We build small electric carriers and sell them through dealers to nurseries, estates and event firms.
They ask for a radio-driven four-wheel cargo chassis with railings round its deck, for paths, yards and short ramps.

1. Carry 200 kg on a flat deck of 1,000 x 600 mm, no more than 520 mm above the ground, with railings at least 140 mm high on all four sides.
2. Pass an 850 mm doorway even with the wheels turned. At most 1,250 mm long, 700 mm high and 110 kg empty.
3. Drive at walking pace, never above 6 km/h. The outer front wheel turns on a radius of 2.1 m or less.
4. Fully laden, climb a 10 degree ramp 10 m long, hold on it without power, and stand across a 10 degree side slope. The load then lies in the middle of the deck, its centre 150 mm up.
5. Keep drive and brake when one wheel stands 40 mm above or below the other three.
6. Run on 24 V with 900 W of motors in all, and drive for an hour on the level per charge. It is charged indoors, batteries in place, to EN 62485-2.
7. Stop when the radio signal is lost. An emergency stop must work without software.
8. Live outdoors in rain and mud, without jet washing, and be lit at both ends.
9. Use what dealers stock: 3.00-8 tyres (348 mm over the tread) and sealed 12 V, 20 Ah battery blocks of 181 x 77 x 167 mm. Other wear parts come from catalogues.
10. We plan 300 a year at a works cost of 2,900 euros.
11. We have a general metal shop with welding, machining, sheet and tube work, a coating line, printers and a wood bench. Suppliers mould, forge, cast, extrude, stamp, cut gears and make circuit boards.

# The design

**What the ground and the load ask**

I size for 300 kg all up: 200 kg of load and 100 kg of cart.

- Ramp: 300 x 9.81 x sin 10° = 511 N. On a 174 mm tyre radius that is 89 N m, or about 99 N m with rolling drag.
- Rear wheel: about 740 N each on the level, and 1 kN climbing the ramp.
- One front wheel blocked at the drive's peak of 230 N m: 230 / 0.174 = 1,320 N. At 290 mm from the middle that twists the front axle with 383 N m.

**Turning without tearing the lawn**

1. *One driven rear axle, steered front wheels.* Skid steering needs no linkage, but it must drag the tyres sideways. At a grip of 0.7 that takes 0.7 x 2,943 x 0.291 = 600 N m about the vertical, so about 360 N m at the wheels, and it scars turf. One 800 W motor with a differential climbs the ramp with far less.

2. *25° of lock on a 582 mm wheelbase.* The outer kingpin runs at 582 / tan 25° + 460 = 1,708 mm from the turning centre, measured along the rear axle. With the wheel's offset this gives a radius of about 1.86 m. The steering arms point at the middle of the rear axle, so the inner wheel turns further than the outer.

**Keeping four wheels on the ground**

3. *The front axle swings; the rear is rigid.* An open differential loses drive and brake as soon as one rear wheel lifts. Empty, a wheel presses with only 245 N, and a tyre squashes a few millimetres under that, so two rigid axles fail the 40 mm need. Four sprung wheels would work but cost more and let the deck sink under load. A beam on one lengthwise pin swings 5° each way: 580 x tan 5° = 51 mm.

4. *The pin carries most of the load; the springs centre.* Two coils of 8.3 N/mm stand 150 mm off the middle and give 2 x 8.3 x 150² = 373,500 N mm a radian, or 6.5 N m a degree. At the stop that shifts 56 N between the wheels.

5. *The pedestal under the pivot takes the twist.* It is S355 tube, 40 x 25 x 3. At 383 N m its shear is 383,000 / (2 x 37 x 22 x 3) = 78 MPa. The two PTFE-lined bushes sit about 52 mm apart and take 7.3 kN each. The beam is 50 x 50 x 2.5 tube, which bends at about 30 MPa laden.

**Torque against what carries it**

6. *Drive.* The motor gives 2.1 N m at 3,600 rpm. Two spur stages, 15:95 and 13:82, make 40:1, so the axle gets 76 N m rated at 90 rpm, which is 5.9 km/h, and 230 N m peak at lower speed. A worm would save a stage but waste battery. At peak each half shaft takes 115 N m; its 15.2 mm neck sees 167 MPa, so it is 42CrMo4.

7. *Parking brake.* A spring-applied 4 N m brake on the pinion shaft holds 160 N m at the axle, where the ramp asks 89.

8. *Steering.* I allow 15 to 20 N m at each kingpin, laden and at rest. A 40 N m worm gearmotor with a 100 mm crank and 110 mm arms gives 44 N m for the two together, which ask 30 to 40, and twice that briefly; to be tested laden. The worm needs no brake. Motor, crank and rods ride on the beam, so its swing does not steer.

**Where 200 kg goes**

9. *Posts over the axles.* The frame is welded S235 tube, its rails 60 x 50 x 1.5. Corner posts stand 1 mm from the axle lines, so the load hardly bends the rails. Bolted aluminium profiles would be lighter, but dearer in material and joints.

10. *The electrics lie between frame and deck.* Slung below, the batteries would sit in the splash. On top of the frame, a 122 mm deep box still leaves the deck at 464 mm.

11. *A thin tray on four ribs.* The tray is 1.5 mm sheet. The ribs are welded to it and only rest on ledges, so tray and ribs lift off together.

12. *Bolted railings.* Hoops of 22 mm tube stand on strips with three M6 screws each. They are there to stop a load that slides when the brake bites; whether strips and screws bear that push is still to be worked out.

**Power, stop and cables**

13. Two battery blocks in series give 24 V and 480 Wh, and charge in place through a socket on the box's right wall. An 80 A fuse, isolator and contactor feed a bought controller. The stop button's two contacts cut the contactor and brake coils directly, and one also blocks the steering motor's bridge on our own control board. The button stands 610 mm up, on a bracket behind the deck's rear edge; IEC 60204-1 asks 600. Under that edge it would sit at about 440 mm, and on the railings it would have to be unplugged for every battery change. The tray lifts off past it. The bracket is 5 mm strip, 68 mm wide: a push of 200 N bends it at 200 x 192.5 / (68 x 5² / 6) = 136 MPa.

14. Two hooded vents, each 26 x 12 mm = 3.1 cm², pass charging gas; the standard asks 2.7 cm². It also keeps sparks clear of the cells, yet isolator and contactor share their box. A sealed partition must part them from the batteries, with both vents on the battery side. Still to be worked out are sealed ways for the two battery leads and three front cables that cross it, its seal against the lid, and how the controller sheds its heat without the rear vent. That vent also needs a new place: it reaches 6.5 mm into the box, and the blocks leave 3.5 mm at the sides.

15. The lamp, stop and steering cables run in clips on the frame. The stop cable goes on up the back of its bracket, where a cable tie, not drawn, must hold it clear of branches. Two cross to the swinging beam in free bows. The steering motor's end moves 105 x sin 5° = 9 mm.

**How each family is made at 300 a year**

- Frame, deck and rails: sawn or bent tube and laser-cut plate, jig-welded and powder-coated. No tooling beyond jigs.
- Tray, box and lid: laser-cut and folded DC01.
- Gearcase halves: A356, sand-cast and milled. A pressure die would not pay at this volume. Side walls are 5 mm with 1.5° of draft.
- Rims: gravity die-cast A356, 1,200 a year. One die serves front and rear; only the hub's bore differs.
- Gears and shafts: turned and hobbed; the gear train's seats are ground. Gears are 16MnCr5, case-hardened.
- Axle tubes, knuckle barrels, stub axles, spacers: turned.
- Bought: motors, brake, bevel gears, bearings, bushes, seals, rod ends, tyres, lamps, controller, switchgear, stop station, ramp plate.

**Order of assembly**

1. Weld the frame, drill its rivet-nut holes in one jig, ream the pivot, coat; fit the lamps.
2. Close the gearcase round the gears. Add motor, brake, tubes and half shafts, and fill with oil.
3. Build the front beam with knuckles, gearmotor and rods.
4. Bolt up the rear axle. Clamp the beam up against its springs (2 x 141 N), push in the pivot pin and lock it. Fit the wheels.
5. Lower in the wired box, lay the cables, fit the stop station and batteries, and close the lid.
6. Glue the ramp plate to the tray's rear edge. Screw on tray and railings.

Service: panel fuses change from outside. The batteries need 16 deck and rail screws out, then lid and clamp.

**Check against the brief**

- Payload and deck: 1,000 x 600 mm at 464 mm, met; 200 kg to be proved by a load test. Railings: 160 mm, met.
- Doorway: 669 mm wide straight, about 760 mm at full lock; met. Length 1,145 mm and height 644 mm, both over the stop button's box; met.
- Mass: first estimate 85 kg, about 98 kg when the pieces are added up; to be weighed.
- Speed: 5.9 km/h at the motor's rated 3,600 rpm. Lightly loaded or downhill the motor would run faster, so the controller is set to hold it to 3,600 rpm; to be tested. Radius about 1.86 m: met.
- Ramp: peak torque suffices, but 99 N m exceeds the rated 76, so motor heat is to be tested. Holding: the brake's torque suffices. Nose downhill, the rear tyres carry only a third of the weight and need a grip of about 0.5, so wet ramps are to be tested. Rain may leave less than that, so the cart must back down ramps, and a plate on the deck's rear edge says so: nose uphill, the rear tyres carry two thirds, and a grip of tan 10° x 3 / 2, about 0.3, is enough. Driven down nose first in the wet, it may still slide; that stays open until the buyer agrees to the plate's rule or front brakes are added.
- Side slope: the frame tips about a line from a rear tyre to the pivot, at 142 / 381 = 0.37 g against 0.18; to be confirmed on a tilt table.
- One wheel 40 mm off: 51 mm, met.
- 24 V and 800 + 90 = 890 W: met. One hour: about 290 Wh usable (60 %) against about 180 W (57 N of rolling drag at 1.64 m/s and 70 % efficiency, plus 45 W for brake, lamps and switchgear); to be tested.
- Vent area by EN 62485-2: enough with the vents where they are. The blocks stand only 8 mm from the box's front wall and less from its sides, so the air's way past them is to be checked once the rear vent moves to their side. The standard's distance between cells and sparks: not met until the partition is in. That standard is for stationary batteries, so EN 62485-3 for traction batteries is still to be checked. Loss of signal, emergency stop, rain and mud: to be tested. Lamps at both ends: met.
- Tyres (3.00-8, 348 mm) and battery blocks (181 x 77 x 167 mm): met. Bearings, bushes, seals, rod ends and brake are catalogue parts too.
- Cost: not costed, so 2,900 euros isn't shown; quotes and shop hours must be added up before release. Tube, folded sheet, sand casting, the shared rim and catalogue parts serve it.

Weak spots still open:

- The stop button is the cart's rearmost point, 59 mm behind the lamp, so backing into a wall presses it and stops the cart. From full speed that takes about 0.4 m (160 / 0.174 = 920 N on 300 kg), and the bracket yields at about 350 N, so the wall bends it and may break the button. After such a knock the stop must be tried before the cart drives on. The length limit leaves 105 mm for a bumper behind the button, which must be added.
- A load more than about 210 mm off the centre line leans the frame onto its swing stop. The other rear wheel then lifts, and drive and brake are lost. The deck needs marks for the load's place, and the buyer must be asked whether they are enough.
- A laden kerb strike at full speed may dent that stop by some tenths of a millimetre (an estimate); the stop's strength needs a proper sum.
- A front tyre clears the side rail by only about 9 mm at full lock and swing, so packed mud will rub. The lock must be cut a little, for which the turning radius leaves room.
- The steering bridge carries 5 A continuously and 10 A only briefly, so the control board must limit that time.

The model that follows still has batteries and switches in one open box. That must be put right before the cart is released.

design.py (build123d, millimetres) builds the pieces and their assembly, and ends with product, the parts list, where each made piece names the folder of its shop programs. Its other words: bodies: what moves as one, the first standing still; joins: how the copies of a body hold; joints: a tree, each at 0 in the pose drawn; stops: copies that meet at the end of a range; loops: pins that close a linkage; couples: gears, screws, belts and cables; rolls: how it runs on the floor; springs: their two ends; cables: drawn only; order: each copy with the way it comes from, and how far; show: about six seconds of the product at work; along: threaded on before the wire is fixed; carries: the load of its use; yearly: how many are made in a year; spec: the ratings, loads, sizes and flows of such a product; drives: what moves each axis; tools: tool points with their payload; tolerances: datums, sizes and fits that matter, by piece. Part 1 of 4:

FILE: design.py
"""Four-wheel cargo chassis with railings: rear differential drive, Ackermann steering on a sprung swing beam, 200 kg on a 1000 x 600 deck.

The rear is +x and the left side is -y. Outlines of turned pieces are lists of (diameter, z).
"""
import functools
import math

from build123d import *


# ---- Running gear
AXLE_X, AXLE_Z, WHEEL_Y = 291, 174, 290
FRONT_SPOKE, REAR_SPOKE = 3, 14
RIM_D, RIM_SEAT_D, RIM_WELL_D, RIM_HALF, RIM_FLANGE = 224, 203, 186, 34, 7  # 8 inch drop-centre rim
RIM_SEAT_Z, RIM_WELL_Z, RIM_ROUND, RIM_PARTING = 15, 8, 4.5, 8
RIM_INSIDE = [(204, -34), (194, -27), (193, -17), (177, -10), (175, 8), (176, 10), (192, 17), (194, 27), (203, 34)]
HUB_D, HUB_RECESS_D, HUB_FLOOR, HUB_FLOOR_D, HUB_FLOOR_R, HUB_BACK, HUB_BACK_D = 80, 56, 12, 54, 3, -30, 56
SPOKES, SPOKE_W, SPOKE_WING = 3, 10, 30
GUSSET = [(90, 0), (95, 40), (104, 40), (104, 0)]
VALVE_HOLE, VALVE_SEAT, VALVE_SINK = 11.5, 17, 1.5  # for a bent snap-in valve between two spokes; its spot face leaves a wall of 3.5
TYRE_W, TREAD_DEPTH, TYRE_WALL, TREAD_PITCHES, BEAD_GRIP = 82, 6, 5, 36, 0.6

# ---- Lower frame
FRAME_L, FRAME_W, FRAME_Z = 1000, 360, 250
RAIL_W, RAIL_H, TUBE_WALL, TUBE_R = 60, 50, 1.5, 2.5
CROSS_X, CROSS_H = 350, 30
SPINE, SPINE_FROM = 50, 255
POST_X = 290
SPINE_BOLT_X, SPINE_BOLT_Z = (290, 350, 410), 308
SLEEVE_D, SLEEVE_BORE, SLEEVE_HOLE, WELD_CHAMFER = 16, 11, 16.25, 1.5  # they keep the bolts from crushing the spine
HANGER_Y, HANGER_L, HANGER_W, HANGER_T, HANGER_R = 152, 130, 54, 5, 5
PAD_L, PAD_T, PAD_BOLT_X, PAD_BOLT_Y = 100, 6, 37, 12
TAIL_X, TAIL_L, TAIL_W, TAIL_T = 476, 56, 116, 4  # the plate under the rear lamp
FRAME_TOP, RAIL_Y = FRAME_Z + RAIL_H, (FRAME_W - RAIL_W) / 2
SPINE_Z, SPINE_TO = FRAME_Z + CROSS_H + SPINE / 2, FRAME_L / 2 - RAIL_W
POST_Y = (FRAME_W - RAIL_H) / 2

# ---- Deck and guard rails
DECK_L, DECK_W, DECK_Z, DECK_EDGE, SHEET = 1000, 600, 464, 34, 1.5
DECK_TUBE, DECK_TUBE_L = 30, 990
RIBS, RIB_PITCH, RIB_WALL, RIB_GAP = 4, 104, 1.2, 3  # the ribs lift off with the tray and leave the box open from above
LEDGE_W, LEDGE_L, LEDGE_T, LEDGE_OUT = 34, 36, 4, 16  # under the side tubes; the ribs' ends rest on them
DECK_SCREW = (298, 128)
RAMP_PLATE_L, RAMP_PLATE_W, RAMP_PLATE_T, RAMP_PLATE_Z = 180, 26, 1, 445  # on the tray's rear edge
HOOP_D, HOOP_WALL, HOOP_H, HOOP_R = 22, 1.5, 146, 48
SIDE_RAIL_Y, SIDE_HOOP, SIDE_POSTS, SIDE_SCREWS = 276, 742, 264, (-255, 0, 255)
END_RAIL_X, END_HOOP, END_POSTS, END_SCREWS = 441, 516, 232, (-190, 0, 190)
RAIL_POST, RAIL_POST_L = 20, 138.5
STRIP_W, STRIP_T, STRIP_END = 36, 3, 18
RIVET_NUT_HOLE, RIVET_NUT_CLEAR, STRIP_HOLE = 9, 11, 8  # the frame's holes are drilled in one jig after welding
DECK_TUBE_Z, RIB_X = DECK_Z - SHEET - DECK_TUBE / 2, [(k - (RIBS - 1) / 2) * RIB_PITCH for k in range(RIBS)]
POST_TOP, DECK_SPAN = DECK_TUBE_Z - DECK_TUBE / 2, 2 * SIDE_RAIL_Y - DECK_TUBE

# ---- Lamps
LAMP_X, LAMP_Z, LAMP_TILT = 522, 311, 15.5  # the lower back edge
LAMP_W, LAMP_H, LAMP_T, LAMP_LUG, LAMP_LUG_H = 56, 110, 22, 12, 32
LAMP_LEDS, LAMP_SCREWS, LAMP_THREAD = (20, 90), (7, 22), 12
BRACKET_T, BRACKET_GAP, BRACKET_TOP, BRACKET_WEB = 3, 50.4, 334, (386, 497)
BRACKET_TAIL, BRACKET_CHIN = 270, [(422, 283), (437, 302), (468, 315), (488, 310)]
LAMP_BORDER, LAMP_SEAM, LAMP_TAB = 5, 4, (10, 30, 4)

# ---- Emergency stop: it stands behind the deck's rear edge, more than 600 up, and the tray lifts off past it
STOP_AT = (510, 130, 610)  # the middle of its box's back
STOP_BOX, STOP_BASE_H, STOP_BOX_H, STOP_WALL, STOP_SCREWS = 68, 27, 53, 2.5, [(-20, -27), (20, 27)]
STOP_BRACKET_T, STOP_BRACKET_LEG, STOP_BRACKET_LOW = 5, 460, 415  # heights: the top of its short leg, and its underside

# ---- Electrics box
BOX_L, BOX_W, BOX_H, LID_H, LID_T, LID_GAP = 400, 360, 122, 19, 1, 1
GASKET_T, GASKET_W, GASKET_SQUEEZE = 6, 12, 2
LID_SCREW_Y, LID_SCREW_Z = 110, 414.5
BRUSHED_EDGE = 0.2  # the lid's rim and the tray's corners are brushed before the powder
FOOT_L, FOOT_W, FOOT_T, FOOT_HOLE = 28, 40, 2, 15
BATTERY_L, BATTERY_W, BATTERY_H, BATTERY_X, BATTERY_GAP = 181, 167, 77, -100, 16  # 12 V 20 Ah blocks, lying flat
TRAY_T, TRAY_H, TRAY_PLAY = 1, 18, 1.5  # the blocks are sold within 2 mm
BATTERY_FOAM = (150, 2, 12)  # a strip on two walls of each tray takes up that play
MAT_T, MAT_W, MAT_Y, STRAP_W, STRAP_T = 3, 64, 45, 25, 1  # the lifting strap lies between two mats
POLE_X, POLE_Y, POLE_Z = 78, 10, 63
CLAMP_L, CLAMP_W, CLAMP_H, CLAMP_T, CLAMP_BOLTS = 240, 70, 13, 2, 36
PLATE_X, PLATE_L, PLATE_W, PLATE_T, PLATE_LIFT, PLATE_SCREWS = 99, 186, 344, 4, 10, (166, 324)
BOARD_AT, BOARD_L, BOARD_W, BOARD_T, BOARD_LIFT, BOARD_SCREWS = (136, 32), 100, 150, 1.6, 12, (90, 140)
CONTROLLER_AT, CONTROLLER_SCREWS = (99, -108), (148, 56)
CONTACTOR_AT, CONTACTOR_SCREWS = (44, -30), 58
FUSE_AT, FUSE_SCREWS = (44, 32), 58
RECEIVER_AT, RECEIVER_SCREWS = (44, 84), 58
PANEL = {  # x, z and hole on the right wall
    "isolator": (32, 378, 22.3), "auxiliary fuse": (90, 392, 15.2), "charge fuse": (90, 360, 15.2), "gauge": (156, 386, 22.3), "socket": (156, 346, 16.2), "aerial": (0, 400, 6.7)}
GLAND_Y, GLAND_Z, STOP_GLAND_Y, MOTOR_GLAND, GLAND_HOLE = (45, 75, 105), 395, 130, (60, 358), {12: 12.2, 20: 20.2}
VENT_D, VENTS = 32, {1: (-100, 336), -1: (0, 388)}  # y, z: air comes in low at the rear, passes the switchgear, and takes the gas of charging out high at the front
BOARD_PLUGS = {  # sockets on the control board, from its middle
    "supply": (-40, -54), "steering": (-40, -34), "contactor": (-40, -16), "head lamp": (-40, 13), "receiver": (-40, 29), "sensor": (-40, 45),
    "stop": (-24, 66), "gauge": (-6, 66), "charger": (8, 66), "brake": (28, 66), "tail lamp": (30, 13), "controller": (24, -66)}
BOX_FLOOR, BOX_TOP = FRAME_TOP + SHEET, FRAME_TOP + BOX_H
LID_TOP = BOX_TOP + GASKET_T - GASKET_SQUEEZE + LID_T
BATTERY_Z, PLATE_Z = BOX_FLOOR + TRAY_T + MAT_T, FRAME_TOP + PLATE_LIFT
PLATE_TOP, BOARD_Z = PLATE_Z + PLATE_T, PLATE_Z + BOARD_LIFT

# ---- Rear axle
BEARINGS = {"6000": (10, 26, 8), "6004": (20, 42, 12), "6005": (25, 47, 12), "6201": (12, 32, 10), "6202": (15, 35, 11), "6203": (17, 40, 12)}  # ISO 15
MOTOR_D, MOTOR_L, MOTOR_OFFSET, MOTOR_FLANGE, MOTOR_COVER, MOTOR_RIBS = 120, 92, 100, 12, 24, 18
MOTOR_SPIGOT, MOTOR_SPIGOT_L, MOTOR_PCD, MOTOR_TURN, MOTOR_EAR, MOTOR_EAR_T = 36, 6, 136, 75, 9, 8
MOTOR_THREAD, MOTOR_DRILL, MOTOR_BOSS_Z = 14, 16.5, 39  # blind holes, so that no screw passes the O-ring
MODULE_1, PINION_TEETH, WHEEL_TEETH = 1, 15, 95
MODULE_2, COUNTER_TEETH, RING_TEETH = 1.5, 13, 82
SHIFT, BACKLASH, TIGHT = 0.3, 0.08, 0.01  # TIGHT: m5 seats under turning inner rings; the outer rings slide into H7
END_FLOAT = 0.3  # the right half's bearing seats are deeper by this, so that the case screws never clamp the balls
BEVEL_MODULE, SIDE_TEETH, SPIDER_TEETH, BEVEL_FACE = 2.5, 18, 10, 9
SPLINE_MODULE, SPLINE_TEETH, SPLINE_L, SPLINE_RUN_OUT, SPLINE_PLAY = 0.5, 33, 16, 8, 0.05
CASE_Y, CASE_DEPTH, CASE_INNER, CASE_FLOOR, CASE_BACK, CASE_WALL, CASE_DRAFT = 30.5, 60.5, 36.5, 52, 58, 5, 1.5  # depths from the joint face
CASE_ROOM = (67, 53, 51)  # inner radii round axle, countershaft and motor
CASE_LUG_D, CASE_LUG_H, CASE_LUG_SEAT, CASE_MIDDLE = 17, 14, 12.5, (-45, 10)
CASE_SCREWS = [(74, 27), (61, -51), (-12, -78), (-130, -56), (-144, 45), (-9, 88)]
CASE_DOWELS = [(78, -14), (-91, 95)]
CASE_BOSS_D, CASE_BOSS_END, CASE_PAD_D, CASE_RIBS = 68, 74, 100, (-90, -30, 30, 90)
CASE_PORTS = {"level": (52, 2), "drain": (-40, -50), "breather": (-48, 76)}  # in the right half; oil up to the level hole covers the lowest teeth of both stages
PORT_D, PORT_PITCH, PORT_BOSS_D, PORT_RING, CASE_NUB_Z = 12, 1.5, 20, 1.5, 46
TUBE_D, TUBE_BORE, TUBE_SPIGOT, TUBE_SPIGOT_L, TUBE_END = 50, 38, 48, 13, 254
TUBE_FLANGE_T, TUBE_BOLTS, TUBE_EAR, TUBE_THREAD, TUBE_DRILL = 8, (40, 78), 10, 14.5, 18  # four M8 in blind holes carry the axle's bending and the drive's reaction
DIFF_Y, DIFF_HALF, DIFF_ROOM, DIFF_PILOT, DIFF_BODY, DIFF_FLANGE, DIFF_PCD, DIFF_SCREWS = 38, 20, 48, 60, 68, 96, 82, 6
DIFF_BALL, DIFF_WINDOW, DIFF_WINDOW_Z = 54, 20, 24  # the spherical seat of the spider gears; two windows let the oil in
DIFF_PIN, DIFF_PIN_HOLE, DIFF_PIN_L, SIDE_NOSE, THRUST_WASHER = 10, 9.97, 70, 6.5, 1
SIDE_HUB_D, SIDE_HUB_L = 24, 5  # each side gear's hub carries its washer and runs in the carrier
RING_W, RING_WEB, RING_RECESS, LID_FLANGE, CUP_FLANGE = 18, 6, 104, 8, 6
SHIM_T, FIRST_W, FIRST_HOLES, COUNTER_W = 1, 14, (5, 54, 20), 20  # holes: count, circle, diameter
SHAFT_D, SHAFT_INNER_D, SHAFT_INNER_L = 25, 18, 66
SHAFT_NECK, NECK_RAMP, NECK_R = 15.2, 2, 4  # the hob runs out in a rounded neck at the spline's root
BRAKE_D, BRAKE_L, BRAKE_PCD, BRAKE_TURN, BRAKE_FLANGE = 87, 42, 72, 30, 6
BRAKE_THREAD, BRAKE_DRILL, WEEP_W, WEEP_DEPTH = 9.5, 11.5, 4, 1  # blind holes; a groove leads what the seal weeps away from the lining
WHEEL_THREAD, WHEEL_PITCH, WHEEL_WASHER = 16, 1.5, (36, 3)
CIRCLIP_GROOVE, CIRCLIP_T = 44.5, 1.75  # DIN 472, 42 bore
CENTRES_1, CENTRES_2 = MODULE_1 * (PINION_TEETH + WHEEL_TEETH) / 2, MODULE_2 * (COUNTER_TEETH + RING_TEETH) / 2
COUNTER_U = (CENTRES_1**2 - CENTRES_2**2 - MOTOR_OFFSET**2) / (2 * MOTOR_OFFSET)
CASE_AXES = [(0, 0), (COUNTER_U, math.sqrt(CENTRES_2**2 - COUNTER_U**2)), (-MOTOR_OFFSET, 0)]  # axle, countershaft, motor
LEFT_Y, RIGHT_Y = CASE_Y - CASE_INNER, CASE_Y + CASE_INNER  # inner faces of the bearings
MOTOR_Y, BRAKE_Y, WEB_Y = CASE_Y - CASE_DEPTH, CASE_Y + CASE_DEPTH, DIFF_Y - DIFF_HALF
CASE_SPAN = 2 * CASE_INNER
HUB_Y, OUTER_BEARING_Y = WHEEL_Y + HUB_BACK, TUBE_END - 16

# ---- Front axle and steering
KINGPIN_Y, KINGPIN_D, KINGPIN_TOP_D, KINGPIN_FOOT_D = 230, 16, 17, 13
BEAM, BEAM_WALL = 50, 2.5
YOKE_T, YOKE_R, YOKE_W, YOKE_GAP, YOKE_THROAT, YOKE_NOSE = 8, 10, 60, 76, 36, 20
BARREL_D, BARREL_LOW, BARREL_HIGH, BUSH_D, BUSH_L = 36, -34.5, 36.4, 22, 16  # the barrel shrouds the thrust bearing, and an O-ring closes the gap to the yoke
BUSH_FLANGE, BUSH_FLANGE_T, BUSH_OVER = 28, 3, 0.04  # the bushes are sold r7 outside
THRUST_D, THRUST_H = 30, 9  # 51103
GREASE_BORE, GREASE_THREAD, GREASE_HOLE, GREASE_Z = 5, 8, 3, (8, 31)  # down the kingpin, and out between the bushes and into the thrust bearing
STUB_D, STUB_SOCKET, STUB_FROM = 24, 24.2, 14
ARM_L, ARM_ANGLE, ARM_T, ARM_Z, ARM_RING, ARM_EYE, ARM_EYE_D = 110, 21.5, 8, 150, 25, 14, 10.2
LOCK_STOP = 27  # of the inner wheel
STEER_X, STEER_PLATE_T, STEER_SCREWS, STEER_SPIGOT = -360, 6, 56, 40
WORM_OFFSET, WORM_Z, GEARBOX_H, SENSOR_SCREWS = 38, 41, 74, 46
CRANK_L, CRANK_T, CRANK_Z, CRANK_SQUARE = 100, 10, 127, 14
CRANK_BROACH = CRANK_SQUARE + 0.1  # the gearmotor's square is sold to size; this takes its scatter, and the bolt clamps the crank on the shoulder
ROD_D, ROD_START, BALL_W, ROD_FLATS, ROD_FLATS_L = 16, 29, 14, 13, 20
STEER_Z, PAD_Z = AXLE_Z - BEAM / 2, AXLE_Z + BEAM / 2
TIE_Z, DRAG_Z = ARM_Z + (ARM_T + BALL_W) / 2, CRANK_Z - BALL_W / 2
CLIP_REACH, CLIP_BORE, CLIP_T, CLIP_Z = 12, 6.5, 1.5, 357
CLIP_Y = [y - CLIP_REACH for y in GLAND_Y[1:]]

# ---- Front suspension: the beam swings on a lengthwise pin between two coil springs, so that all four wheels keep the ground
PIVOT_Z, SWING = 234, 5  # degrees each way
PIVOT_D, PIVOT_GAP, PIVOT_FLOAT, PIVOT_MEMBER = 16, 70, 0.6, 30
PIVOT_LUG_T, PIVOT_LUG_W, PIVOT_LUG_TOP, PIVOT_LUG_SHOULDER, PIVOT_LUG_NOSE, PIVOT_LUG_R = 5, 60, 38, 9, 16, 5  # heights from the pin's axis
PIVOT_BUSH_D, PIVOT_BUSH_L, PIVOT_BUSH_FLANGE, PIVOT_BUSH_T = 18, 17, 24, 1  # ISO 3547, lined with PTFE
PIVOT_BARREL_D, PEDESTAL_X, PEDESTAL_L, PEDESTAL_H, PEDESTAL_WALL = 25, -289, 40, 29, 3
PIVOT_PIN_OUT, PIN_SLOT_W, PIN_SLOT_FLOOR, PIN_SLOT_R = (2, 8), 3.5, 5, 0.5  # how far the pin stands out of the front lug and of the rear one
KEEPER_L, KEEPER_W, KEEPER_T, KEEPER_SCREWS, KEEPER_RISE, KEEPER_PLAY = 50, 18, 3, 32, 6, 0.3
SPRING_X, SPRING_D, SPRING_WIRE, SPRING_COILS, SPRING_FREE = -222, 38, 3.5, 4.5, 64
SPRING_SPIGOT_D, SPRING_SPIGOT_WALL, SPRING_SPIGOT_H = 28, 2, 8
PERCH_L, PERCH_W, PERCH_T, PERCH_NOSE, PERCH_DRAIN = 64, 56, 4, 20, 20
PERCH_WINDOW_X = -32  # a lightening hole of the drain's size, between the spring's seat and the beam
STRIKER_W, STRIKER_T, STRIKER_R = 12, 5, 1  # the swing's stop lands on it
PIVOT_X, PIVOT_BARREL_L = RAIL_W / 2 - CROSS_X + PIVOT_LUG_T + PIVOT_GAP / 2, PIVOT_GAP - PIVOT_FLOAT - 2 * PIVOT_BUSH_T
SPRING_Z = PAD_Z + PERCH_T
SPRING_L = FRAME_Z - SPRING_Z


def polar(radius, angle, centre=(0, 0)):
    return (centre[0] + radius * math.cos(math.radians(angle)), centre[1] + radius * math.sin(math.radians(angle)))


ARM_EYE_AT = polar(ARM_L, ARM_ANGLE)
LEFT_EYE = (-AXLE_X + ARM_EYE_AT[0], -KINGPIN_Y + ARM_EYE_AT[1])
RIGHT_EYE = (LEFT_EYE[0], -LEFT_EYE[1])
CRANK_EYE = polar(CRANK_L, ARM_ANGLE, (STEER_X, 0))
TIE_L, DRAG_L = math.dist(LEFT_EYE, RIGHT_EYE), math.dist(LEFT_EYE, CRANK_EYE)

LOW = (Align.CENTER, Align.CENTER, Align.MIN)
HIGH = (Align.CENTER, Align.CENTER, Align.MAX)
UP, DOWN, REAR, FRONT, RIGHT, LEFT = (0, 0, 1), (0, 0, -1), (1, 0, 0), (-1, 0, 0), (0, 1, 0), (0, -1, 0)
SIDES = (-1, 1)
CLEARANCE = {3: 3.4, 4: 4.5, 5: 5.5, 6: 6.6, 8: 9, 10: 11}


# ---------------------------------------------------------------- Sketch helpers
def outline(points, plane=Plane.XY):
    """A closed figure; a third number at a corner rounds it."""
    with BuildSketch(plane) as figure:
        Polygon(*[p[:2] for p in points], align=None)
        for p in points:
            if len(p) > 2:
                fillet(figure.vertices().sort_by_distance(p[:2])[0], p[2])
    return figure.sketch


def half_section(points):
    """Half of a turned piece, from (diameter, z)."""
    return outline([(d / 2, *rest) for d, *rest in points], Plane.XZ)


def stepped(start, steps, edge=0.5):
    """The outside of a shaft from z = start through steps of (diameter, z of its end), its free edges chamfered; a slight step is a lead-in cone."""
    points = []
    for k, (d, end) in enumerate(steps):
        before = steps[k - 1][0] if k else 0
        after = steps[k + 1][0] if k + 1 < len(steps) else 0
        for other, z, way in ((before, start, 1), (after, end, -1)):
            size = min(edge, (d - other) / 4)
            corner = [(d, z)] if d < other else [(d, z + way)] if d - other < 1.1 else [(d - 2 * size, z), (d, z + way * size)]
            points += corner[::way]
        start = end
    return points


def bored(d, start, end, edge=0.5):
    """A bore with chamfered mouths."""
    return [(d + 2 * edge, start), (d, start + edge), (d, end - edge), (d + 2 * edge, end)]


def shaft_section(outside):
    return half_section([(0, outside[0][1]), *outside, (0, outside[-1][1])])


def sleeve_section(outside, inside):
    return half_section([*outside, *inside[::-1]])


def solid_round(outside):
    with BuildPart() as piece:
        revolve(shaft_section(outside), Axis.Z)
    return piece.part


def collar_cut(d, start, length):
    """A relief groove down to d."""
    return half_section([(d, start), (2 * d, start), (2 * d, start + length), (d, start + length)])


def box_section(w, h, wall=TUBE_WALL):
    """Rectangular tube across X."""
    with BuildSketch(Plane.YZ) as tube:
        RectangleRounded(w, h, TUBE_R + wall - TUBE_WALL)
        RectangleRounded(w - 2 * wall, h - 2 * wall, TUBE_R - TUBE_WALL, mode=Mode.SUBTRACT)
    return tube.sketch


def channel_section(w, h, t, r, plane):
    """A bent U that stands on its web."""
    return outline([(-w / 2, h), (-w / 2, 0, r + t), (w / 2, 0, r + t), (w / 2, h), (w / 2 - t, h), (w / 2 - t, t, r), (t - w / 2, t, r), (t - w / 2, h)], plane)


def belt(circles):
    """Lines and arcs drawn taut round circles (x, y, radius), listed anticlockwise."""
    normals = []
    for a, b in zip(circles, circles[1:] + circles[:1]):
        normals.append(math.degrees(math.atan2(b[1] - a[1], b[0] - a[0]) - math.acos((a[2] - b[2]) / math.dist(a[:2], b[:2]))))
    with BuildSketch() as figure:
        with BuildLine():
            for k, (a, b) in enumerate(zip(circles, circles[1:] + circles[:1])):
                CenterArc(a[:2], a[2], normals[k - 1], (normals[k] - normals[k - 1]) % 360)
                Line(polar(a[2], normals[k], a), polar(b[2], normals[k], b))
        make_face()
    return figure.sketch


def grid(x, y, centre=(0, 0)):
    return [(centre[0] + i * x / 2, centre[1] + j * y / 2) for i in SIDES for j in SIDES]


def ring_of(d, count, start=0, centre=(0, 0)):
    return [polar(d / 2, start + 360 * k / count, centre) for k in range(count)]


def pair(x, centre=(0, 0)):
    return [(centre[0] + i * x / 2, centre[1]) for i in SIDES]


def tip_d(module, teeth, shift=0):
    return module * (teeth + 2 + 2 * shift)


def flank(module, teeth, shift, backlash, addendum=1.0, dedendum=1.25, pressure=20):
    """Points (radius, half the tooth's angle) up an involute flank, and the root radius."""
    pitch, angle = module * teeth / 2, math.radians(pressure)
    base, root, tip = pitch * math.cos(angle), pitch - module * (dedendum - shift), pitch + module * (addendum + shift)
    half = (module * (math.pi / 2 + 2 * shift * math.tan(angle)) - backlash) / (2 * pitch) + math.tan(angle) - angle
    low = max(base, root)
    radii = [low + (tip - low) * (k / 4) ** 1.5 for k in range(5)]
    return [(r, math.degrees(half - math.tan(math.acos(base / r)) + math.acos(base / r))) for r in radii], root


def gear_sketch(module, teeth, shift=0, backlash=BACKLASH, **depths):
    """Involute teeth, 20 degrees, the first on +x."""
    points, root = flank(module, teeth, shift, backlash, **depths)
    (low, foot), (tip, land), step, edges = points[0], points[-1], 360 / teeth, []
    for a in (k * step for k in range(teeth)):
        for side in SIDES:
            edges.append(Edge.make_spline([Vector(polar(r, a + side * half)) for r, half in points]))
            if low > root:
                edges.append(Edge.make_line(polar(root, a + side * foot), polar(low, a + side * foot)))
        edges.append(Edge.make_three_point_arc(*(polar(tip, a + k * land) for k in (-1, 0, 1))))
        edges.append(Edge.make_three_point_arc(*(polar(root, a + b) for b in (foot, step / 2, step - foot))))
    return Face(Wire.combine(edges)[0])


def keyway(width, length, depth, d, z):
    """The room for a DIN 6885 key on the +x side of a shaft."""
    with BuildPart() as room:
        with BuildSketch(Plane.YZ.offset(d / 2 - depth)):
            with Locations((0, z)):
                SlotOverall(length, width, rotation=90)
        extrude(amount=d)
    return room.part


# ---------------------------------------------------------------- Frame: tubes lie along X
def tube(w, h, length, wall=TUBE_WALL, mitred=False, top_holes=()):
    """A sawn length, with holes for rivet nuts; a mitred one is longest on its -y side."""
    with BuildPart() as piece:
        extrude(box_section(w, h, wall), length / 2, both=True)
        if mitred:
            plan = outline([(-length / 2 - 1, -w / 2 - 1), (length / 2 + 1, -w / 2 - 1), (length / 2 - w - 1, w / 2 + 1), (w + 1 - length / 2, w / 2 + 1)])
            extrude(plan, h, both=True, mode=Mode.INTERSECT)
        for x, y in top_holes:
            with Locations((x, y, h / 2)):
                Hole(RIVET_NUT_HOLE / 2, 2 * wall)
    return piece.part


def make_side_rail():
    return tube(RAIL_W, RAIL_H, FRAME_L, mitred=True, top_holes=pair(BOX_L + 2 * FOOT_HOLE))


def make_end_rail():
    return tube(RAIL_W, RAIL_H, FRAME_W, mitred=True)


def make_cross_member():
    return tube(RAIL_W, CROSS_H, FRAME_W - 2 * RAIL_W, top_holes=[(y, 0) for y in CLIP_Y])


SPINE_MID = (SPINE_FROM + SPINE_TO) / 2


def make_spine():
    with BuildPart() as spine:
        extrude(box_section(SPINE, SPINE), (SPINE_TO - SPINE_FROM) / 2, both=True)
        with BuildSketch(Plane.XZ):
            with Locations(*[(x - SPINE_MID, SPINE_BOLT_Z - SPINE_Z) for x in SPINE_BOLT_X]):
                Circle(SLEEVE_HOLE / 2)
        extrude(amount=SPINE, both=True, mode=Mode.SUBTRACT)
    return spine.part


def make_spine_sleeve():
    """The welds fill its chamfers, and are dressed flush."""
    with BuildPart() as bush:
        revolve(sleeve_section(stepped(-SPINE / 2, [(SLEEVE_D, SPINE / 2)], WELD_CHAMFER), [(SLEEVE_BORE, s * SPINE / 2) for s in SIDES]), Axis.Z)
    return bush.part


CENTRE_POST_L = POST_TOP - SPINE_Z - SPINE / 2
CENTRE_POST_Z = POST_TOP - CENTRE_POST_L / 2


def make_corner_post():
    return tube(RAIL_W, RAIL_H, POST_TOP - FRAME_TOP)


def make_centre_post():
    return tube(RAIL_W, RAIL_H, CENTRE_POST_L, top_holes=[(CLIP_Z - CENTRE_POST_Z, 0)])


PAD_BOLTS = grid(2 * PAD_BOLT_X, 2 * PAD_BOLT_Y)
HANGER_Z = PAD_Z + PAD_T


def make_axle_hanger():
    with BuildPart() as hanger:
        extrude(channel_section(HANGER_L, FRAME_Z - HANGER_Z, HANGER_T, HANGER_R, Plane.XZ), HANGER_W / 2, both=True)
        with Locations(*PAD_BOLTS):
            Hole(CLEARANCE[8] / 2)
    return hanger.part


def make_axle_pad():
    with BuildPart() as pad:
        with BuildSketch():
            RectangleRounded(PAD_L, HANGER_W, 5)
            with Locations(*PAD_BOLTS):
                Circle(CLEARANCE[8] / 2, mode=Mode.SUBTRACT)
        extrude(amount=PAD_T)
    return pad.part


def make_tail_plate():
    with BuildPart() as plate:
        with BuildSketch():
            RectangleRounded(TAIL_L, TAIL_W, 16)
        extrude(amount=TAIL_T)
    return plate.part


# ---------------------------------------------------------------- Deck
STRINGER_FROM, STRINGER_TO = POST_X + RAIL_W / 2, END_RAIL_X - DECK_TUBE / 2
SIDE_HOLES = [(x, s * SIDE_RAIL_Y) for s in SIDES for x in SIDE_SCREWS]
END_HOLES = [(s * END_RAIL_X, y) for s in SIDES for y in END_SCREWS]
DECK_HOLES = grid(2 * DECK_SCREW[0], 2 * DECK_SCREW[1])


def make_deck_side_tube():
    return tube(DECK_TUBE, DECK_TUBE, DECK_TUBE_L, top_holes=[(x, 0) for x in SIDE_SCREWS])


def make_deck_end_tube():
    return tube(DECK_TUBE, DECK_TUBE, DECK_SPAN, top_holes=[(x, 0) for x in END_SCREWS])


def make_deck_rib():
    return tube(DECK_TUBE, DECK_TUBE, DECK_SPAN - 2 * RIB_GAP, RIB_WALL)


def make_rib_ledge():
    with BuildPart() as ledge:
        with BuildSketch():
            RectangleRounded(LEDGE_W, LEDGE_L, 3)
        extrude(amount=LEDGE_T)
    return ledge.part


def make_deck_bearer():
    return tube(RAIL_W, DECK_TUBE, DECK_SPAN, top_holes=pair(2 * DECK_SCREW[1], (0, POST_X - DECK_SCREW[0])))


def make_deck_stringer():
    return tube(RAIL_W, DECK_TUBE, STRINGER_TO - STRINGER_FROM)


def pan(length, width, height, t=SHEET):
    """Sheet folded up on four sides, radius t, with corner reliefs; the long walls close the corners."""
    bend, relief = 2 * t, 2 * t + 1
    with BuildPart() as sheet:
        extrude(channel_section(width, height, t, t, Plane.YZ), length / 2 - relief, both=True)
        extrude(channel_section(length, height, t, t, Plane.XZ), width / 2 - relief, both=True)
        with Locations(*[(0, s * (width - t) / 2, height) for s in SIDES]):
            Box(length, t, height - bend, align=HIGH)
        with Locations(*[(s * (length - t) / 2, 0, height) for s in SIDES]):
            Box(t, width - 2 * t - 0.4, height - bend, align=HIGH)
    return sheet.part


def folded_tray():
    with BuildPart() as tray:
        add(pan(DECK_L, DECK_W, DECK_EDGE))
        with Locations(*SIDE_HOLES, *END_HOLES, *DECK_HOLES):
            Hole(RIVET_NUT_CLEAR / 2, 2 * SHEET)
    return tray.part


def make_deck_tray():
    with BuildPart() as tray:
        add(folded_tray())
        corners = tray.edges().filter_by(Axis.Z).group_by(Axis.X)
        chamfer(corners[0] + corners[-1], BRUSHED_EDGE)
    return tray.part


def make_ramp_plate():
    """Its print is not drawn: it tells the driver to keep the nose uphill, and so to back down ramps."""
    with BuildPart() as plate:
        with BuildSketch():
            RectangleRounded(RAMP_PLATE_L, RAMP_PLATE_W, 3)
        extrude(amount=RAMP_PLATE_T)
    return plate.part


def make_stop_bracket():
    """The stop box sits on the origin, and y points down. The strip passes under the tray's edge; its short leg is welded upright to the deck's rear end tube."""
    t, half, root = STOP_BRACKET_T, STOP_BOX / 2, END_RAIL_X + DECK_TUBE / 2 - STOP_AT[0]
    low, leg = STOP_AT[2] - STOP_BRACKET_LOW, STOP_AT[2] - STOP_BRACKET_LEG
    side = [(-half, 0), (low, 0, 2 * t), (low, root, 2 * t), (leg, root), (leg, root + t), (low - t, root + t, t), (low - t, -t, t), (-half, -t)]
    with BuildPart() as bracket:
        extrude(outline(side, Plane.YZ), half, both=True)
        fillet(bracket.edges().filter_by(Axis.Z).group_by(Axis.Y)[0], 5)
        with Locations(*STOP_SCREWS):
            Hole(2)
    return bracket.part


# ---------------------------------------------------------------- Guard rails
def hoop(span):
    with BuildPart() as rail:
        with BuildLine(Plane.XZ) as path:
            FilletPolyline((-span / 2, 0), (-span / 2, HOOP_H), (span / 2, HOOP_H), (span / 2, 0), radius=HOOP_R)
        with BuildSketch():
            with Locations((-span / 2, 0)):
                Circle(HOOP_D / 2)
                Circle(HOOP_D / 2 - HOOP_WALL, mode=Mode.SUBTRACT)
        sweep(path=path.wire())
    return rail.part


def make_side_hoop():
    return hoop(SIDE_HOOP)


def make_end_hoop():
    return hoop(END_HOOP)


def make_rail_post():
    with BuildPart() as post:
        extrude(box_section(RAIL_POST, RAIL_POST), RAIL_POST_L)
        with Locations((HOOP_H, 0, 0)):  # saddle for the hoop
            Cylinder(HOOP_D / 2, 2 * RAIL_POST, mode=Mode.SUBTRACT)
    return post.part


def strip(span, posts, screws):
    with BuildPart() as foot:
        with BuildSketch():
            RectangleRounded(span + 2 * STRIP_END, STRIP_W, 6)
            with Locations(*[(x, 0) for x in screws]):
                Circle(STRIP_HOLE / 2, mode=Mode.SUBTRACT)
            with Locations(*pair(span), *pair(posts)):  # vents under the tubes
                Circle(3, mode=Mode.SUBTRACT)
        extrude(amount=STRIP_T)
    return foot.part


def make_side_strip():
    return strip(SIDE_HOOP, SIDE_POSTS, SIDE_SCREWS)


def make_end_strip():
    return strip(END_HOOP, END_POSTS, END_SCREWS)


# ---------------------------------------------------------------- Lamps
def on_lamp(out, up):
    """x, z of a point that lies so far out from the rear lamp's back, and so far up along it."""
    return polar(up, 90 + LAMP_TILT, polar(out, LAMP_TILT, (LAMP_X, LAMP_Z)))


def make_lamp_bracket():
    """Built where it sits on the rear spine."""
    (web_from, web_to), t, wide = BRACKET_WEB, BRACKET_T, BRACKET_GAP + 2 * BRACKET_T
    top, tangent, chin = SPINE_Z + SPINE / 2, BRACKET_TOP - 2 * t, BRACKET_CHIN[0][1]
    ear = [(*on_lamp(-LAMP_LUG, 0), 3), (*on_lamp(-0.5, 0), 2), (*on_lamp(-0.5, LAMP_LUG_H), 2)]
    slot = lambda x, way, z: [(x + way * t, z), (x + way * t, tangent - 2), (x, tangent - 2), (x, tangent)]
    cheek = [(BRACKET_TAIL, top, 4), (BRACKET_TAIL, chin, 4), *[(*p, 5) for p in BRACKET_CHIN], *ear, *slot(web_to, 1, top), *slot(web_from, -1, top)[::-1]]
    with BuildPart() as bracket:
        for side in SIDES:
            extrude(outline(cheek, Plane.XZ.offset(side * (wide - t) / 2)), t / 2, both=True)
        web = Plane(((web_from + web_to) / 2, 0, BRACKET_TOP), x_dir=RIGHT, z_dir=FRONT)
        extrude(channel_section(wide, 3 * t, t, t, web), (web_to - web_from) / 2, both=True)
        with BuildSketch(Plane.XZ):
            with Locations(*[(x, SPINE_BOLT_Z) for x in SPINE_BOLT_X]):
                Circle(CLEARANCE[10] / 2)
            with Locations(*[on_lamp(-LAMP_LUG / 2, up) for up in LAMP_SCREWS]):
                Circle(CLEARANCE[4] / 2)
        extrude(amount=wide, both=True, mode=Mode.SUBTRACT)
    return bracket.part


def make_lamp_body():
    """It shines along +x, its back on x = 0."""
    with BuildPart() as lamp:
        Box(LAMP_T, LAMP_W, LAMP_H, align=(Align.MIN, Align.CENTER, Align.MIN))
        fillet(lamp.edges().filter_by(Axis.X), 6)
        fillet(lamp.faces().sort_by(Axis.X)[-1].edges(), 2)
        with BuildSketch(Plane.YZ.offset(LAMP_T)):  # the face lies in a raised border
            with Locations((0, LAMP_H / 2)):
                RectangleRounded(LAMP_W - 2 * LAMP_BORDER, LAMP_H - 2 * LAMP_BORDER, 3)
        extrude(amount=-1, mode=Mode.SUBTRACT)
        with BuildSketch(Plane.YZ.offset(LAMP_SEAM)):  # seam of the back plate
            with Locations((0, LAMP_H / 2)):
                Rectangle(LAMP_W + 2, LAMP_H + 2)
                RectangleRounded(LAMP_W - 1.6, LAMP_H - 1.6, 5.2, mode=Mode.SUBTRACT)
        extrude(amount=0.8, mode=Mode.SUBTRACT)
        with Locations((0, 0, LAMP_H - 2)):
            Box(*LAMP_TAB, align=(Align.MAX, Align.CENTER, Align.MAX))
        with Locations((0, 0, 2)):
            Box(LAMP_LUG, BRACKET_GAP, LAMP_LUG_H - 2, align=(Align.MAX, Align.CENTER, Align.MIN))
        with Locations(*[Location((-LAMP_LUG / 2, s * BRACKET_GAP / 2, up), (-90 * s, 0, 0)) for s in SIDES for up in LAMP_SCREWS]):
            Hole(2, LAMP_THREAD)
        with BuildSketch(Plane.YZ.offset(LAMP_T)):
            with Locations(*[(0, up) for up in LAMP_LEDS]):
                Circle(8)
        extrude(amount=-4, mode=Mode.SUBTRACT)
    return lamp.part


def make_lamp_lens():
    with BuildPart() as lens:
        revolve(half_section([(0, -4), (16, -4), (16, 2.5, 2.4), (0, 2.5)]), Axis.Z)
    return lens.part


# ---------------------------------------------------------------- Wheels: the axis is z, the show side up
def rim_bed():
    """The side that the tyre sits on, from the inner flange to the outer."""
    half = [(RIM_WELL_D, RIM_WELL_Z, RIM_ROUND), (RIM_SEAT_D, RIM_SEAT_Z, RIM_ROUND), (RIM_SEAT_D, RIM_HALF - RIM_FLANGE, RIM_ROUND), (RIM_D, RIM_HALF - RIM_FLANGE, 2)]
    return [(d, -z, r) for d, z, r in half[::-1]] + half


def rim_casting(stock=0):
    """Barrel, spokes and hub, with stock on the faces that are turned; the spokes' backs lie in the die's parting."""
    face, rim, lean = RIM_HALF + stock, RIM_D + 2 * stock, 0.04 * (RIM_HALF - RIM_PARTING)
    bed = [(d + 2 * stock, z - math.copysign(stock * (1.2 if (d, abs(z)) == (RIM_SEAT_D, RIM_HALF - RIM_FLANGE) else 1 if d == RIM_D else 0.5), z), r) for d, z, r in rim_bed()]
    lip = lambda end, next_to: (end[0] + stock * (end[0] - next_to[0]) / abs(end[1] - next_to[1]), math.copysign(face, end[1]))
    inside = [lip(*RIM_INSIDE[:2]), *RIM_INSIDE[1:-1], lip(*RIM_INSIDE[:-3:-1])]
    spoke = [(SPOKE_W / 2, face), (SPOKE_W / 2 + lean, RIM_PARTING), (-SPOKE_WING, RIM_PARTING), (0.3 - SPOKE_WING, RIM_PARTING + 5, 2),
             (-SPOKE_W / 2 - 0.3, RIM_HALF - 5, 2), (-SPOKE_W / 2, face)]
    hub = [(0, HUB_BACK - stock), (HUB_BACK_D, HUB_BACK - stock), (HUB_BACK_D + 2, -2, 6), (HUB_D + 2, 4, 2), (HUB_D + 2 * lean + 0.4, RIM_PARTING), (HUB_D, face),
           (HUB_RECESS_D, face), (HUB_FLOOR_D, HUB_FLOOR + stock, HUB_FLOOR_R), (0, HUB_FLOOR + stock)]
    with BuildPart() as arm:
        extrude(outline(spoke, Plane.YZ.offset(HUB_RECESS_D / 2 + 2)), (RIM_SEAT_D - HUB_RECESS_D) / 2, dir=REAR)
        extrude(outline(GUSSET, Plane.XY.offset(face)), RIM_PARTING - face, taper=-2)
    with BuildPart() as casting:
        with PolarLocations(0, SPOKES):
            add(arm.part)
        revolve(half_section([(0, -face), (RIM_WELL_D - 2, -face), (RIM_WELL_D - 2, RIM_WELL_Z + 1), (RIM_SEAT_D - 4, RIM_SEAT_Z + 2), (RIM_SEAT_D - 4, RIM_HALF - 6), (RIM_SEAT_D + 6, face), (0, face)]), Axis.Z, mode=Mode.INTERSECT)
        revolve(sleeve_section([(rim, -face), *bed, (rim, face)], inside), Axis.Z)
        revolve(half_section(hub), Axis.Z)
    return casting.part


@functools.cache
def rim_blank():
    with BuildPart() as rim:
        add(rim_casting())
        with Locations(Location((-RIM_WELL_D / 2, 0, 0), (0, -90, 0))):
            CounterBoreHole(VALVE_HOLE / 2, VALVE_SEAT / 2, VALVE_SINK, 8)
    return rim.part


STUB_BORE, HUB_BEARING_D, HUB_BEARING_W = BEARINGS["6203"]
HUB_SEAT = HUB_BEARING_D - 0.015  # M7, for outer rings that turn with the load in aluminium
HUB_BEARING_Z = (HUB_BACK, HUB_FLOOR - 2 - HUB_BEARING_W)
FRONT_HUB_BORE = [(HUB_BEARING_D + 1, HUB_BACK), (HUB_SEAT, HUB_BACK + 0.5), (HUB_SEAT, HUB_BACK + HUB_BEARING_W), (HUB_BEARING_D - 6, HUB_BACK + HUB_BEARING_W),
                  (HUB_BEARING_D - 6, HUB_BEARING_Z[1]), (HUB_SEAT, HUB_BEARING_Z[1]), (HUB_SEAT, HUB_FLOOR - 0.5), (HUB_BEARING_D + 1, HUB_FLOOR)]
WHEEL_SEAT_D, WHEEL_KEY, HUB_KEYWAY = BEARINGS["6004"][0], (6, 36, 3.5), 12.8  # two keys DIN 6885: width, length, depth in the shaft


def make_front_rim():
    with BuildPart() as rim:
        add(rim_blank())
        revolve(shaft_section(FRONT_HUB_BORE), Axis.Z, mode=Mode.SUBTRACT)
    return rim.part


def make_rear_rim():
    with BuildPart() as rim:
        add(rim_blank())
        revolve(shaft_section(bored(WHEEL_SEAT_D, HUB_BACK, HUB_FLOOR)), Axis.Z, mode=Mode.SUBTRACT)
        Box(2 * HUB_KEYWAY, WHEEL_KEY[0], 2 * RIM_HALF, mode=Mode.SUBTRACT)
    return rim.part


def make_tyre():
    """3.00-8 with six rows of blocks; the side lugs are dimpled."""
    bead, crown, side = RIM_HALF - RIM_FLANGE, AXLE_Z - TREAD_DEPTH + 1, TYRE_W / 2
    seat, flange, t = (RIM_SEAT_D - BEAD_GRIP) / 2, RIM_D / 2, TYRE_WALL
    step = 360 / TREAD_PITCHES

    def block(r, z, lean, along, across, proud, dimple=False):
        with BuildPart() as knob:
            with BuildSketch(Plane((r, 0, z), x_dir=RIGHT, z_dir=(math.cos(math.radians(lean)), 0, math.sin(math.radians(lean)))).offset(-2.5)):
                Rectangle(along, across)
            extrude(amount=proud + 2.5, taper=10)
            if dimple:
                with BuildSketch(knob.faces().sort_by_distance((polar(99, lean, (r, z))[0], 0, polar(99, lean, (r, z))[1]))[0]):
                    Rectangle(5, 5)
                extrude(amount=-1.5, mode=Mode.SUBTRACT)
        return knob.part

    with BuildPart() as tyre:
        with BuildSketch(Plane.XZ):
            with BuildLine():
                for s in SIDES:
                    Polyline((flange + 3, s * (bead - 4)), (seat, s * (bead - 10)), (seat, s * (bead - 4)), (seat + 4, s * bead), (flange + 0.5, s * bead), (flange + 1.5, s * (side - 7)))
                    ThreePointArc((flange + 1.5, s * (side - 7)), (135, s * side), (158, s * (side - 11)))
                    ThreePointArc((flange + 3, s * (bead - 4)), (135, s * (side - t)), (155, s * (side - 10 - t)))
                ThreePointArc((158, 11 - side), (crown, 0), (158, side - 11))
                ThreePointArc((155, 10 + t - side), (crown - t, 0), (155, side - 10 - t))
            make_face()
        revolve(axis=Axis.Z)
        blocks = []
        for s in SIDES:
            rows = [(block(168.2, s * 8, s * 10, 23, 13, 4.6), s * step / 4), (block(162, s * 24.5, s * 34, 19, 16, 5.5), (2 + s) * step / 4),
                    (block(146.5, s * 38, s * 65, 17, 19, 3.5, True), (2 + s) * step / 4)]
            blocks += [knob.rotate(Axis.Z, shift + k * step) for knob, shift in rows for k in range(TREAD_PITCHES)]
        add(blocks)
    return tyre.part


def make_valve():
    """It rises along +z from its seat in the rim's well, and is bent toward +x, the wheel's show side."""
    with BuildPart() as valve:
        revolve(shaft_section([(16, -3), (16, 0), (VALVE_HOLE, 0), (VALVE_HOLE, 4), (13.5, 4.5), (9, 11)]), Axis.Z)
        with BuildLine(Plane.XZ) as stem:
            FilletPolyline((0, 10), (0, 20), (18, 20), radius=7)
        with BuildSketch(Plane.XY.offset(10)):
            Circle(3.5)
        sweep(path=stem.wire())
        with Locations(Location((16, 0, 20), (0, 90, 0))):  # dust cap
            Cylinder(4.75, 11, align=LOW)
    return valve.part


# ---------------------------------------------------------------- Gearcase: z runs outward from the joint face; hand is 1 on the left, -1 on the right
def handed(points, hand):
    return [(x, hand * y) for x, y in points]


def case_plan(hand, wall):
    return belt([(x, y, r + wall) for (x, y), r in zip(handed(CASE_AXES, hand), CASE_ROOM)][::hand])

CASE_BOSSES, CASE_SLOPE = (62, 48, 44), math.tan(math.radians(CASE_DRAFT))  # bosses inside, round the three bearings
MOTOR_SCREWS, BRAKE_SCREWS = ring_of(MOTOR_PCD, 3, MOTOR_TURN, CASE_AXES[2]), ring_of(BRAKE_PCD, 3, BRAKE_TURN, CASE_AXES[2])
MOTOR_BOSS_ROOTS = [(-70, 50), (-148, -13), (-53, -60)]  # where the boss of each motor screw runs into the case


TUBE_SCREWS, PORTS = grid(*TUBE_BOLTS), handed(CASE_PORTS.values(), -1)


def flange_plan(over=0):
    """The outline of an axle tube's flange, and of the boss that it is screwed to."""
    (x, y), waist, ear = TUBE_SCREWS[-1], (0, 0, CASE_BOSS_D / 2 - 1 + over), TUBE_EAR + over
    return belt([waist, (x, y, ear), (-x, y, ear), waist, (-x, -y, ear), (x, -y, ear)])


def case_room(hand, stock=0):
    """The hollow that the core leaves."""
    with BuildPart() as room:
        extrude(Pos(0, 0, -stock) * case_plan(hand, stock * CASE_SLOPE), CASE_FLOOR + stock, dir=UP, taper=CASE_DRAFT)
        for centre, d in zip(handed(CASE_AXES, hand), CASE_BOSSES):
            with Locations((*centre, CASE_INNER - stock)):
                Cone(d / 2 - stock * CASE_SLOPE, d / 2 + 20 * CASE_SLOPE, 20 + stock, align=LOW, mode=Mode.SUBTRACT)
        fillet(room.edges().group_by(Axis.Z)[-1], 3)
        if hand > 0:
            for screw, root in zip(MOTOR_SCREWS[::2], MOTOR_BOSS_ROOTS[::2]):
                extrude(Pos(0, 0, CASE_FLOOR + 1) * belt([(*screw, MOTOR_EAR), (*root, MOTOR_EAR + 3)]), CASE_FLOOR + 1 - MOTOR_BOSS_Z, dir=DOWN, taper=CASE_DRAFT, mode=Mode.SUBTRACT)
        else:
            for points, d in ((BRAKE_SCREWS, 11), (PORTS, PORT_BOSS_D - 2)):  # metal for the threads
                with Locations(*[(*p, CASE_NUB_Z) for p in points]):
                    Cone(d / 2, d / 2 + 1, CASE_FLOOR + 1 - CASE_NUB_Z, align=LOW, mode=Mode.SUBTRACT)
    return room.part


def case_casting(hand, stock=0):
    """One half as cast, with stock on the faces that are milled."""
    motor = handed(CASE_AXES, hand)[2]
    with BuildPart() as half:
        extrude(Pos(0, 0, -stock) * case_plan(hand, CASE_WALL + stock * CASE_SLOPE), CASE_BACK + stock, dir=UP, taper=CASE_DRAFT)
        fillet(half.edges().group_by(Axis.Z)[-1], 3.5)
        for x, y in handed(CASE_SCREWS + CASE_DOWELS, hand):
            root = polar(16, math.degrees(math.atan2(hand * CASE_MIDDLE[1] - y, CASE_MIDDLE[0] - x)), (x, y))
            extrude(Pos(0, 0, -stock) * belt([(x, y, CASE_LUG_D / 2 + stock * CASE_SLOPE), (*root, 14 + stock * CASE_SLOPE)]), CASE_LUG_H + stock, dir=UP, taper=CASE_DRAFT)
        if hand > 0:
            lug = belt([(*MOTOR_SCREWS[1], MOTOR_EAR + 1 + stock * CASE_SLOPE), (*MOTOR_BOSS_ROOTS[1], MOTOR_EAR + 2 + stock * CASE_SLOPE)])
            extrude(Pos(0, 0, -stock) * lug, CASE_DEPTH + 2 * stock, dir=UP, taper=CASE_DRAFT)
            with Locations(*[(*p, CASE_BACK) for p in MOTOR_SCREWS[::2]]):
                Cone(MOTOR_EAR, MOTOR_EAR - 0.1 * (CASE_DEPTH - CASE_BACK + stock), CASE_DEPTH - CASE_BACK + stock, align=LOW)
        add(case_room(hand, stock), mode=Mode.SUBTRACT)
        extrude(Pos(0, 0, CASE_BACK) * flange_plan(1), CASE_BOSS_END - CASE_BACK + stock, dir=UP, taper=CASE_DRAFT)
        for centre, d in [(motor, CASE_PAD_D)] + [(p, PORT_BOSS_D) for p in PORTS if hand < 0]:
            with Locations((*centre, CASE_BACK)):
                Cone(d / 2, d / 2 - 0.1 * (CASE_DEPTH - CASE_BACK + stock), CASE_DEPTH - CASE_BACK + stock, align=LOW)
        for angle in CASE_RIBS:
            rib = lambda z, w: Rot(0, 0, angle) * outline([(28, -w), (z, -w), (z, w), (28, w)])
            loft([Pos(0, 0, CASE_BACK - 1) * rib(63, 3), Pos(0, 0, CASE_BOSS_END - 5) * rib(32, 2.3)])
    return half.part


SEAL_W, AXLE_SEAL, PINION_SEAL = 7, (SHAFT_INNER_D, 30), (10, 22)
CASE_SOCKET, MOTOR_SOCKET = CASE_BOSS_END - TUBE_SPIGOT_L - 1, CASE_DEPTH - MOTOR_SPIGOT_L - 0.5
CASE_BEARINGS = {1: ("6005", "6202", "6000"), -1: ("6005", "6201", "6000")}
DOWEL_HOLE, DOWEL_POSITION = {1: 5.98, -1: 6.02}, 0.03


def case_bores(hand):
    """(centre, diameter, from, to) of every bore: seats and their reliefs, then what is bored from outside."""
    axle, _, motor = axes = handed(CASE_AXES, hand)
    inside = []
    for centre, name in zip(axes, CASE_BEARINGS[hand]):
        _, d, width = BEARINGS[name]
        floor = CASE_INNER + width + (END_FLOAT if hand < 0 else 0)
        inside += [(centre, d + TIGHT, CASE_INNER, floor), (centre, d - 7, floor, floor + 1)]
    outside = [(axle, TUBE_SPIGOT, CASE_SOCKET, CASE_BOSS_END), (axle, AXLE_SEAL[1], CASE_SOCKET - SEAL_W, CASE_SOCKET)]
    if hand > 0:
        outside += [(motor, MOTOR_SPIGOT, MOTOR_SOCKET, CASE_DEPTH), (motor, PINION_SEAL[1], MOTOR_SOCKET - SEAL_W, MOTOR_SOCKET)]
    else:
        outside += [(motor, PINION_SEAL[1], CASE_DEPTH - SEAL_W, CASE_DEPTH)]
    return inside, outside, [(axle, 24), (motor, 13)]


def gearcase(hand):
    inside, outside, through = case_bores(hand)
    with BuildPart() as case:
        add(case_casting(hand))
        for centre, d, start, end in inside + outside:
            with Locations((*centre, start)):
                Cylinder(d / 2, end - start, align=LOW, mode=Mode.SUBTRACT)
        for (centre, d, start, end), mouth in [(b, 0) for b in inside[::2]] + [(b, 1) for b in outside]:  # lead-ins
            with Locations((*centre, end - 0.5 if mouth else start)):
                Cone(d / 2 + 0.5 * (not mouth), d / 2 + 0.5 * mouth, 0.5, align=LOW, mode=Mode.SUBTRACT)
        for centre, d in through:
            with Locations(centre):
                Hole(d / 2)
        with Locations(*handed(CASE_DOWELS, hand)):
            Hole(DOWEL_HOLE[hand] / 2)
        with Locations(*[(*p, CASE_BOSS_END) for p in TUBE_SCREWS]):
            CounterBoreHole(3.4, 4, TUBE_THREAD, TUBE_DRILL)
        if hand > 0:
            with Locations(*CASE_SCREWS):
                Hole(3)
            with Locations(*[(*p, CASE_DEPTH) for p in MOTOR_SCREWS]):
                CounterBoreHole(2.5, 3, MOTOR_THREAD, MOTOR_DRILL)
        else:
            with Locations(*[(*p, CASE_LUG_H) for p in handed(CASE_SCREWS, hand)]):
                CounterBoreHole(CLEARANCE[6] / 2, 5.5, CASE_LUG_H - CASE_LUG_SEAT, CASE_LUG_H + 1)
            with Locations(*[(*p, CASE_DEPTH) for p in BRAKE_SCREWS]):
                CounterBoreHole(1.65, 2, BRAKE_THREAD, BRAKE_DRILL)
            with Locations(*[(*p, CASE_DEPTH) for p in PORTS]):
                Hole(PORT_D / 2, CASE_DEPTH - CASE_NUB_Z + 1)
            with Locations((*CASE_AXES[2], CASE_DEPTH)):  # weep groove, straight down
                Box(WEEP_W, CASE_PAD_D / 2 + 1, WEEP_DEPTH, align=(Align.CENTER, Align.MIN, Align.MAX), mode=Mode.SUBTRACT)
    return case.part


def make_left_gearcase():
    return gearcase(1)


def make_right_gearcase():
    return gearcase(-1)


# ---------------------------------------------------------------- Gear train: z runs to the right, from the left bearings' faces
PINION_KEY, PINION_KEYS, COUNTER_KEY = (3, 16, 1.8), (-35, 112), (5, 12, 3)
FIRST_TO, COUNTER_KEY_Z, PINION_D, COUNTER_D = SHIM_T + FIRST_W, SHIM_T + FIRST_W / 2, 10, 16
PINION_SEATS = [(PINION_D - 0.02, -46, -9), (PINION_D + TIGHT, -9, 0), (PINION_D + TIGHT, CASE_SPAN, 124)]  # diameter, from, to
COUNTER_SEATS = [(15 + TIGHT, -11, SHIM_T), (COUNTER_D + 0.03, SHIM_T, FIRST_TO), (12 + TIGHT, CASE_SPAN, CASE_SPAN + 10)]  # the wheel is shrunk on, and holds 100 N m without its key
PINION_SHAFT = stepped(PINION_SEATS[0][1], [PINION_SEATS[0][::2], PINION_SEATS[1][::2], (13, SHIM_T), (tip_d(MODULE_1, PINION_TEETH, SHIFT), FIRST_TO), (13, CASE_SPAN), PINION_SEATS[2][::2]], 0.3)
COUNTERSHAFT = stepped(COUNTER_SEATS[0][1], [COUNTER_SEATS[0][::2], COUNTER_SEATS[1][::2], (tip_d(MODULE_2, COUNTER_TEETH, SHIFT), FIRST_TO + COUNTER_W), (16, CASE_SPAN), COUNTER_SEATS[2][::2]], 0.3)
FIRST_WHEEL = stepped(SHIM_T, [(tip_d(MODULE_1, WHEEL_TEETH, -SHIFT), FIRST_TO)], 0.3), bored(COUNTER_D, SHIM_T, FIRST_TO)
FIRST_KEYWAY = 10.3


def tooth_gaps(module, teeth, shift, start, end, backlash=BACKLASH):
    """What the hob takes away."""
    with BuildPart() as gaps:
        with BuildSketch(Plane.XY.offset(start)):
            Circle(tip_d(module, teeth, shift) / 2 + 2)
            add(gear_sketch(module, teeth, shift, backlash, addendum=1.1), mode=Mode.SUBTRACT)
        extrude(amount=end - start)
    return gaps.part


def make_pinion_shaft():
    with BuildPart() as shaft:
        revolve(shaft_section(PINION_SHAFT), Axis.Z)
        add(tooth_gaps(MODULE_1, PINION_TEETH, SHIFT, SHIM_T, FIRST_TO), mode=Mode.SUBTRACT)
        for z in PINION_KEYS:
            add(keyway(*PINION_KEY, PINION_D, z), mode=Mode.SUBTRACT)
    return shaft.part


def make_countershaft():
    with BuildPart() as shaft:
        revolve(shaft_section(COUNTERSHAFT), Axis.Z)
        add(tooth_gaps(MODULE_2, COUNTER_TEETH, SHIFT, FIRST_TO, FIRST_TO + COUNTER_W), mode=Mode.SUBTRACT)
        add(keyway(*COUNTER_KEY, COUNTER_D, COUNTER_KEY_Z), mode=Mode.SUBTRACT)
    return shaft.part


def make_first_wheel():
    count, circle, d = FIRST_HOLES
    with BuildPart() as wheel:
        revolve(sleeve_section(*FIRST_WHEEL), Axis.Z)
        Box(FIRST_KEYWAY, COUNTER_KEY[0], 3 * FIRST_TO, align=(Align.MIN, Align.CENTER, Align.CENTER), mode=Mode.SUBTRACT)
        with Locations(*ring_of(circle, count, 180)):
            Hole(d / 2)
        add(tooth_gaps(MODULE_1, WHEEL_TEETH, -SHIFT, SHIM_T, FIRST_TO), mode=Mode.SUBTRACT)
    return wheel.part


# ---------------------------------------------------------------- Differential: z runs to the right, from the ring gear's web
DIFF_HOLES, DIFF_SPIGOT = ring_of(DIFF_PCD, DIFF_SCREWS), DIFF_PILOT - 0.04  # two of the screws' heads stand before the cross pin's ends and shut it in
SIDE_SEAT_D, SIDE_SEAT_L = SIDE_HUB_D + 0.08, SIDE_HUB_L + 0.5
JOURNAL_D, _, JOURNAL_L = BEARINGS["6005"]
LID_END, CUP_END = LEFT_Y - WEB_Y - JOURNAL_L, RIGHT_Y - WEB_Y + JOURNAL_L
RING_FROM, RING_TO = -LID_FLANGE, RING_W - LID_FLANGE
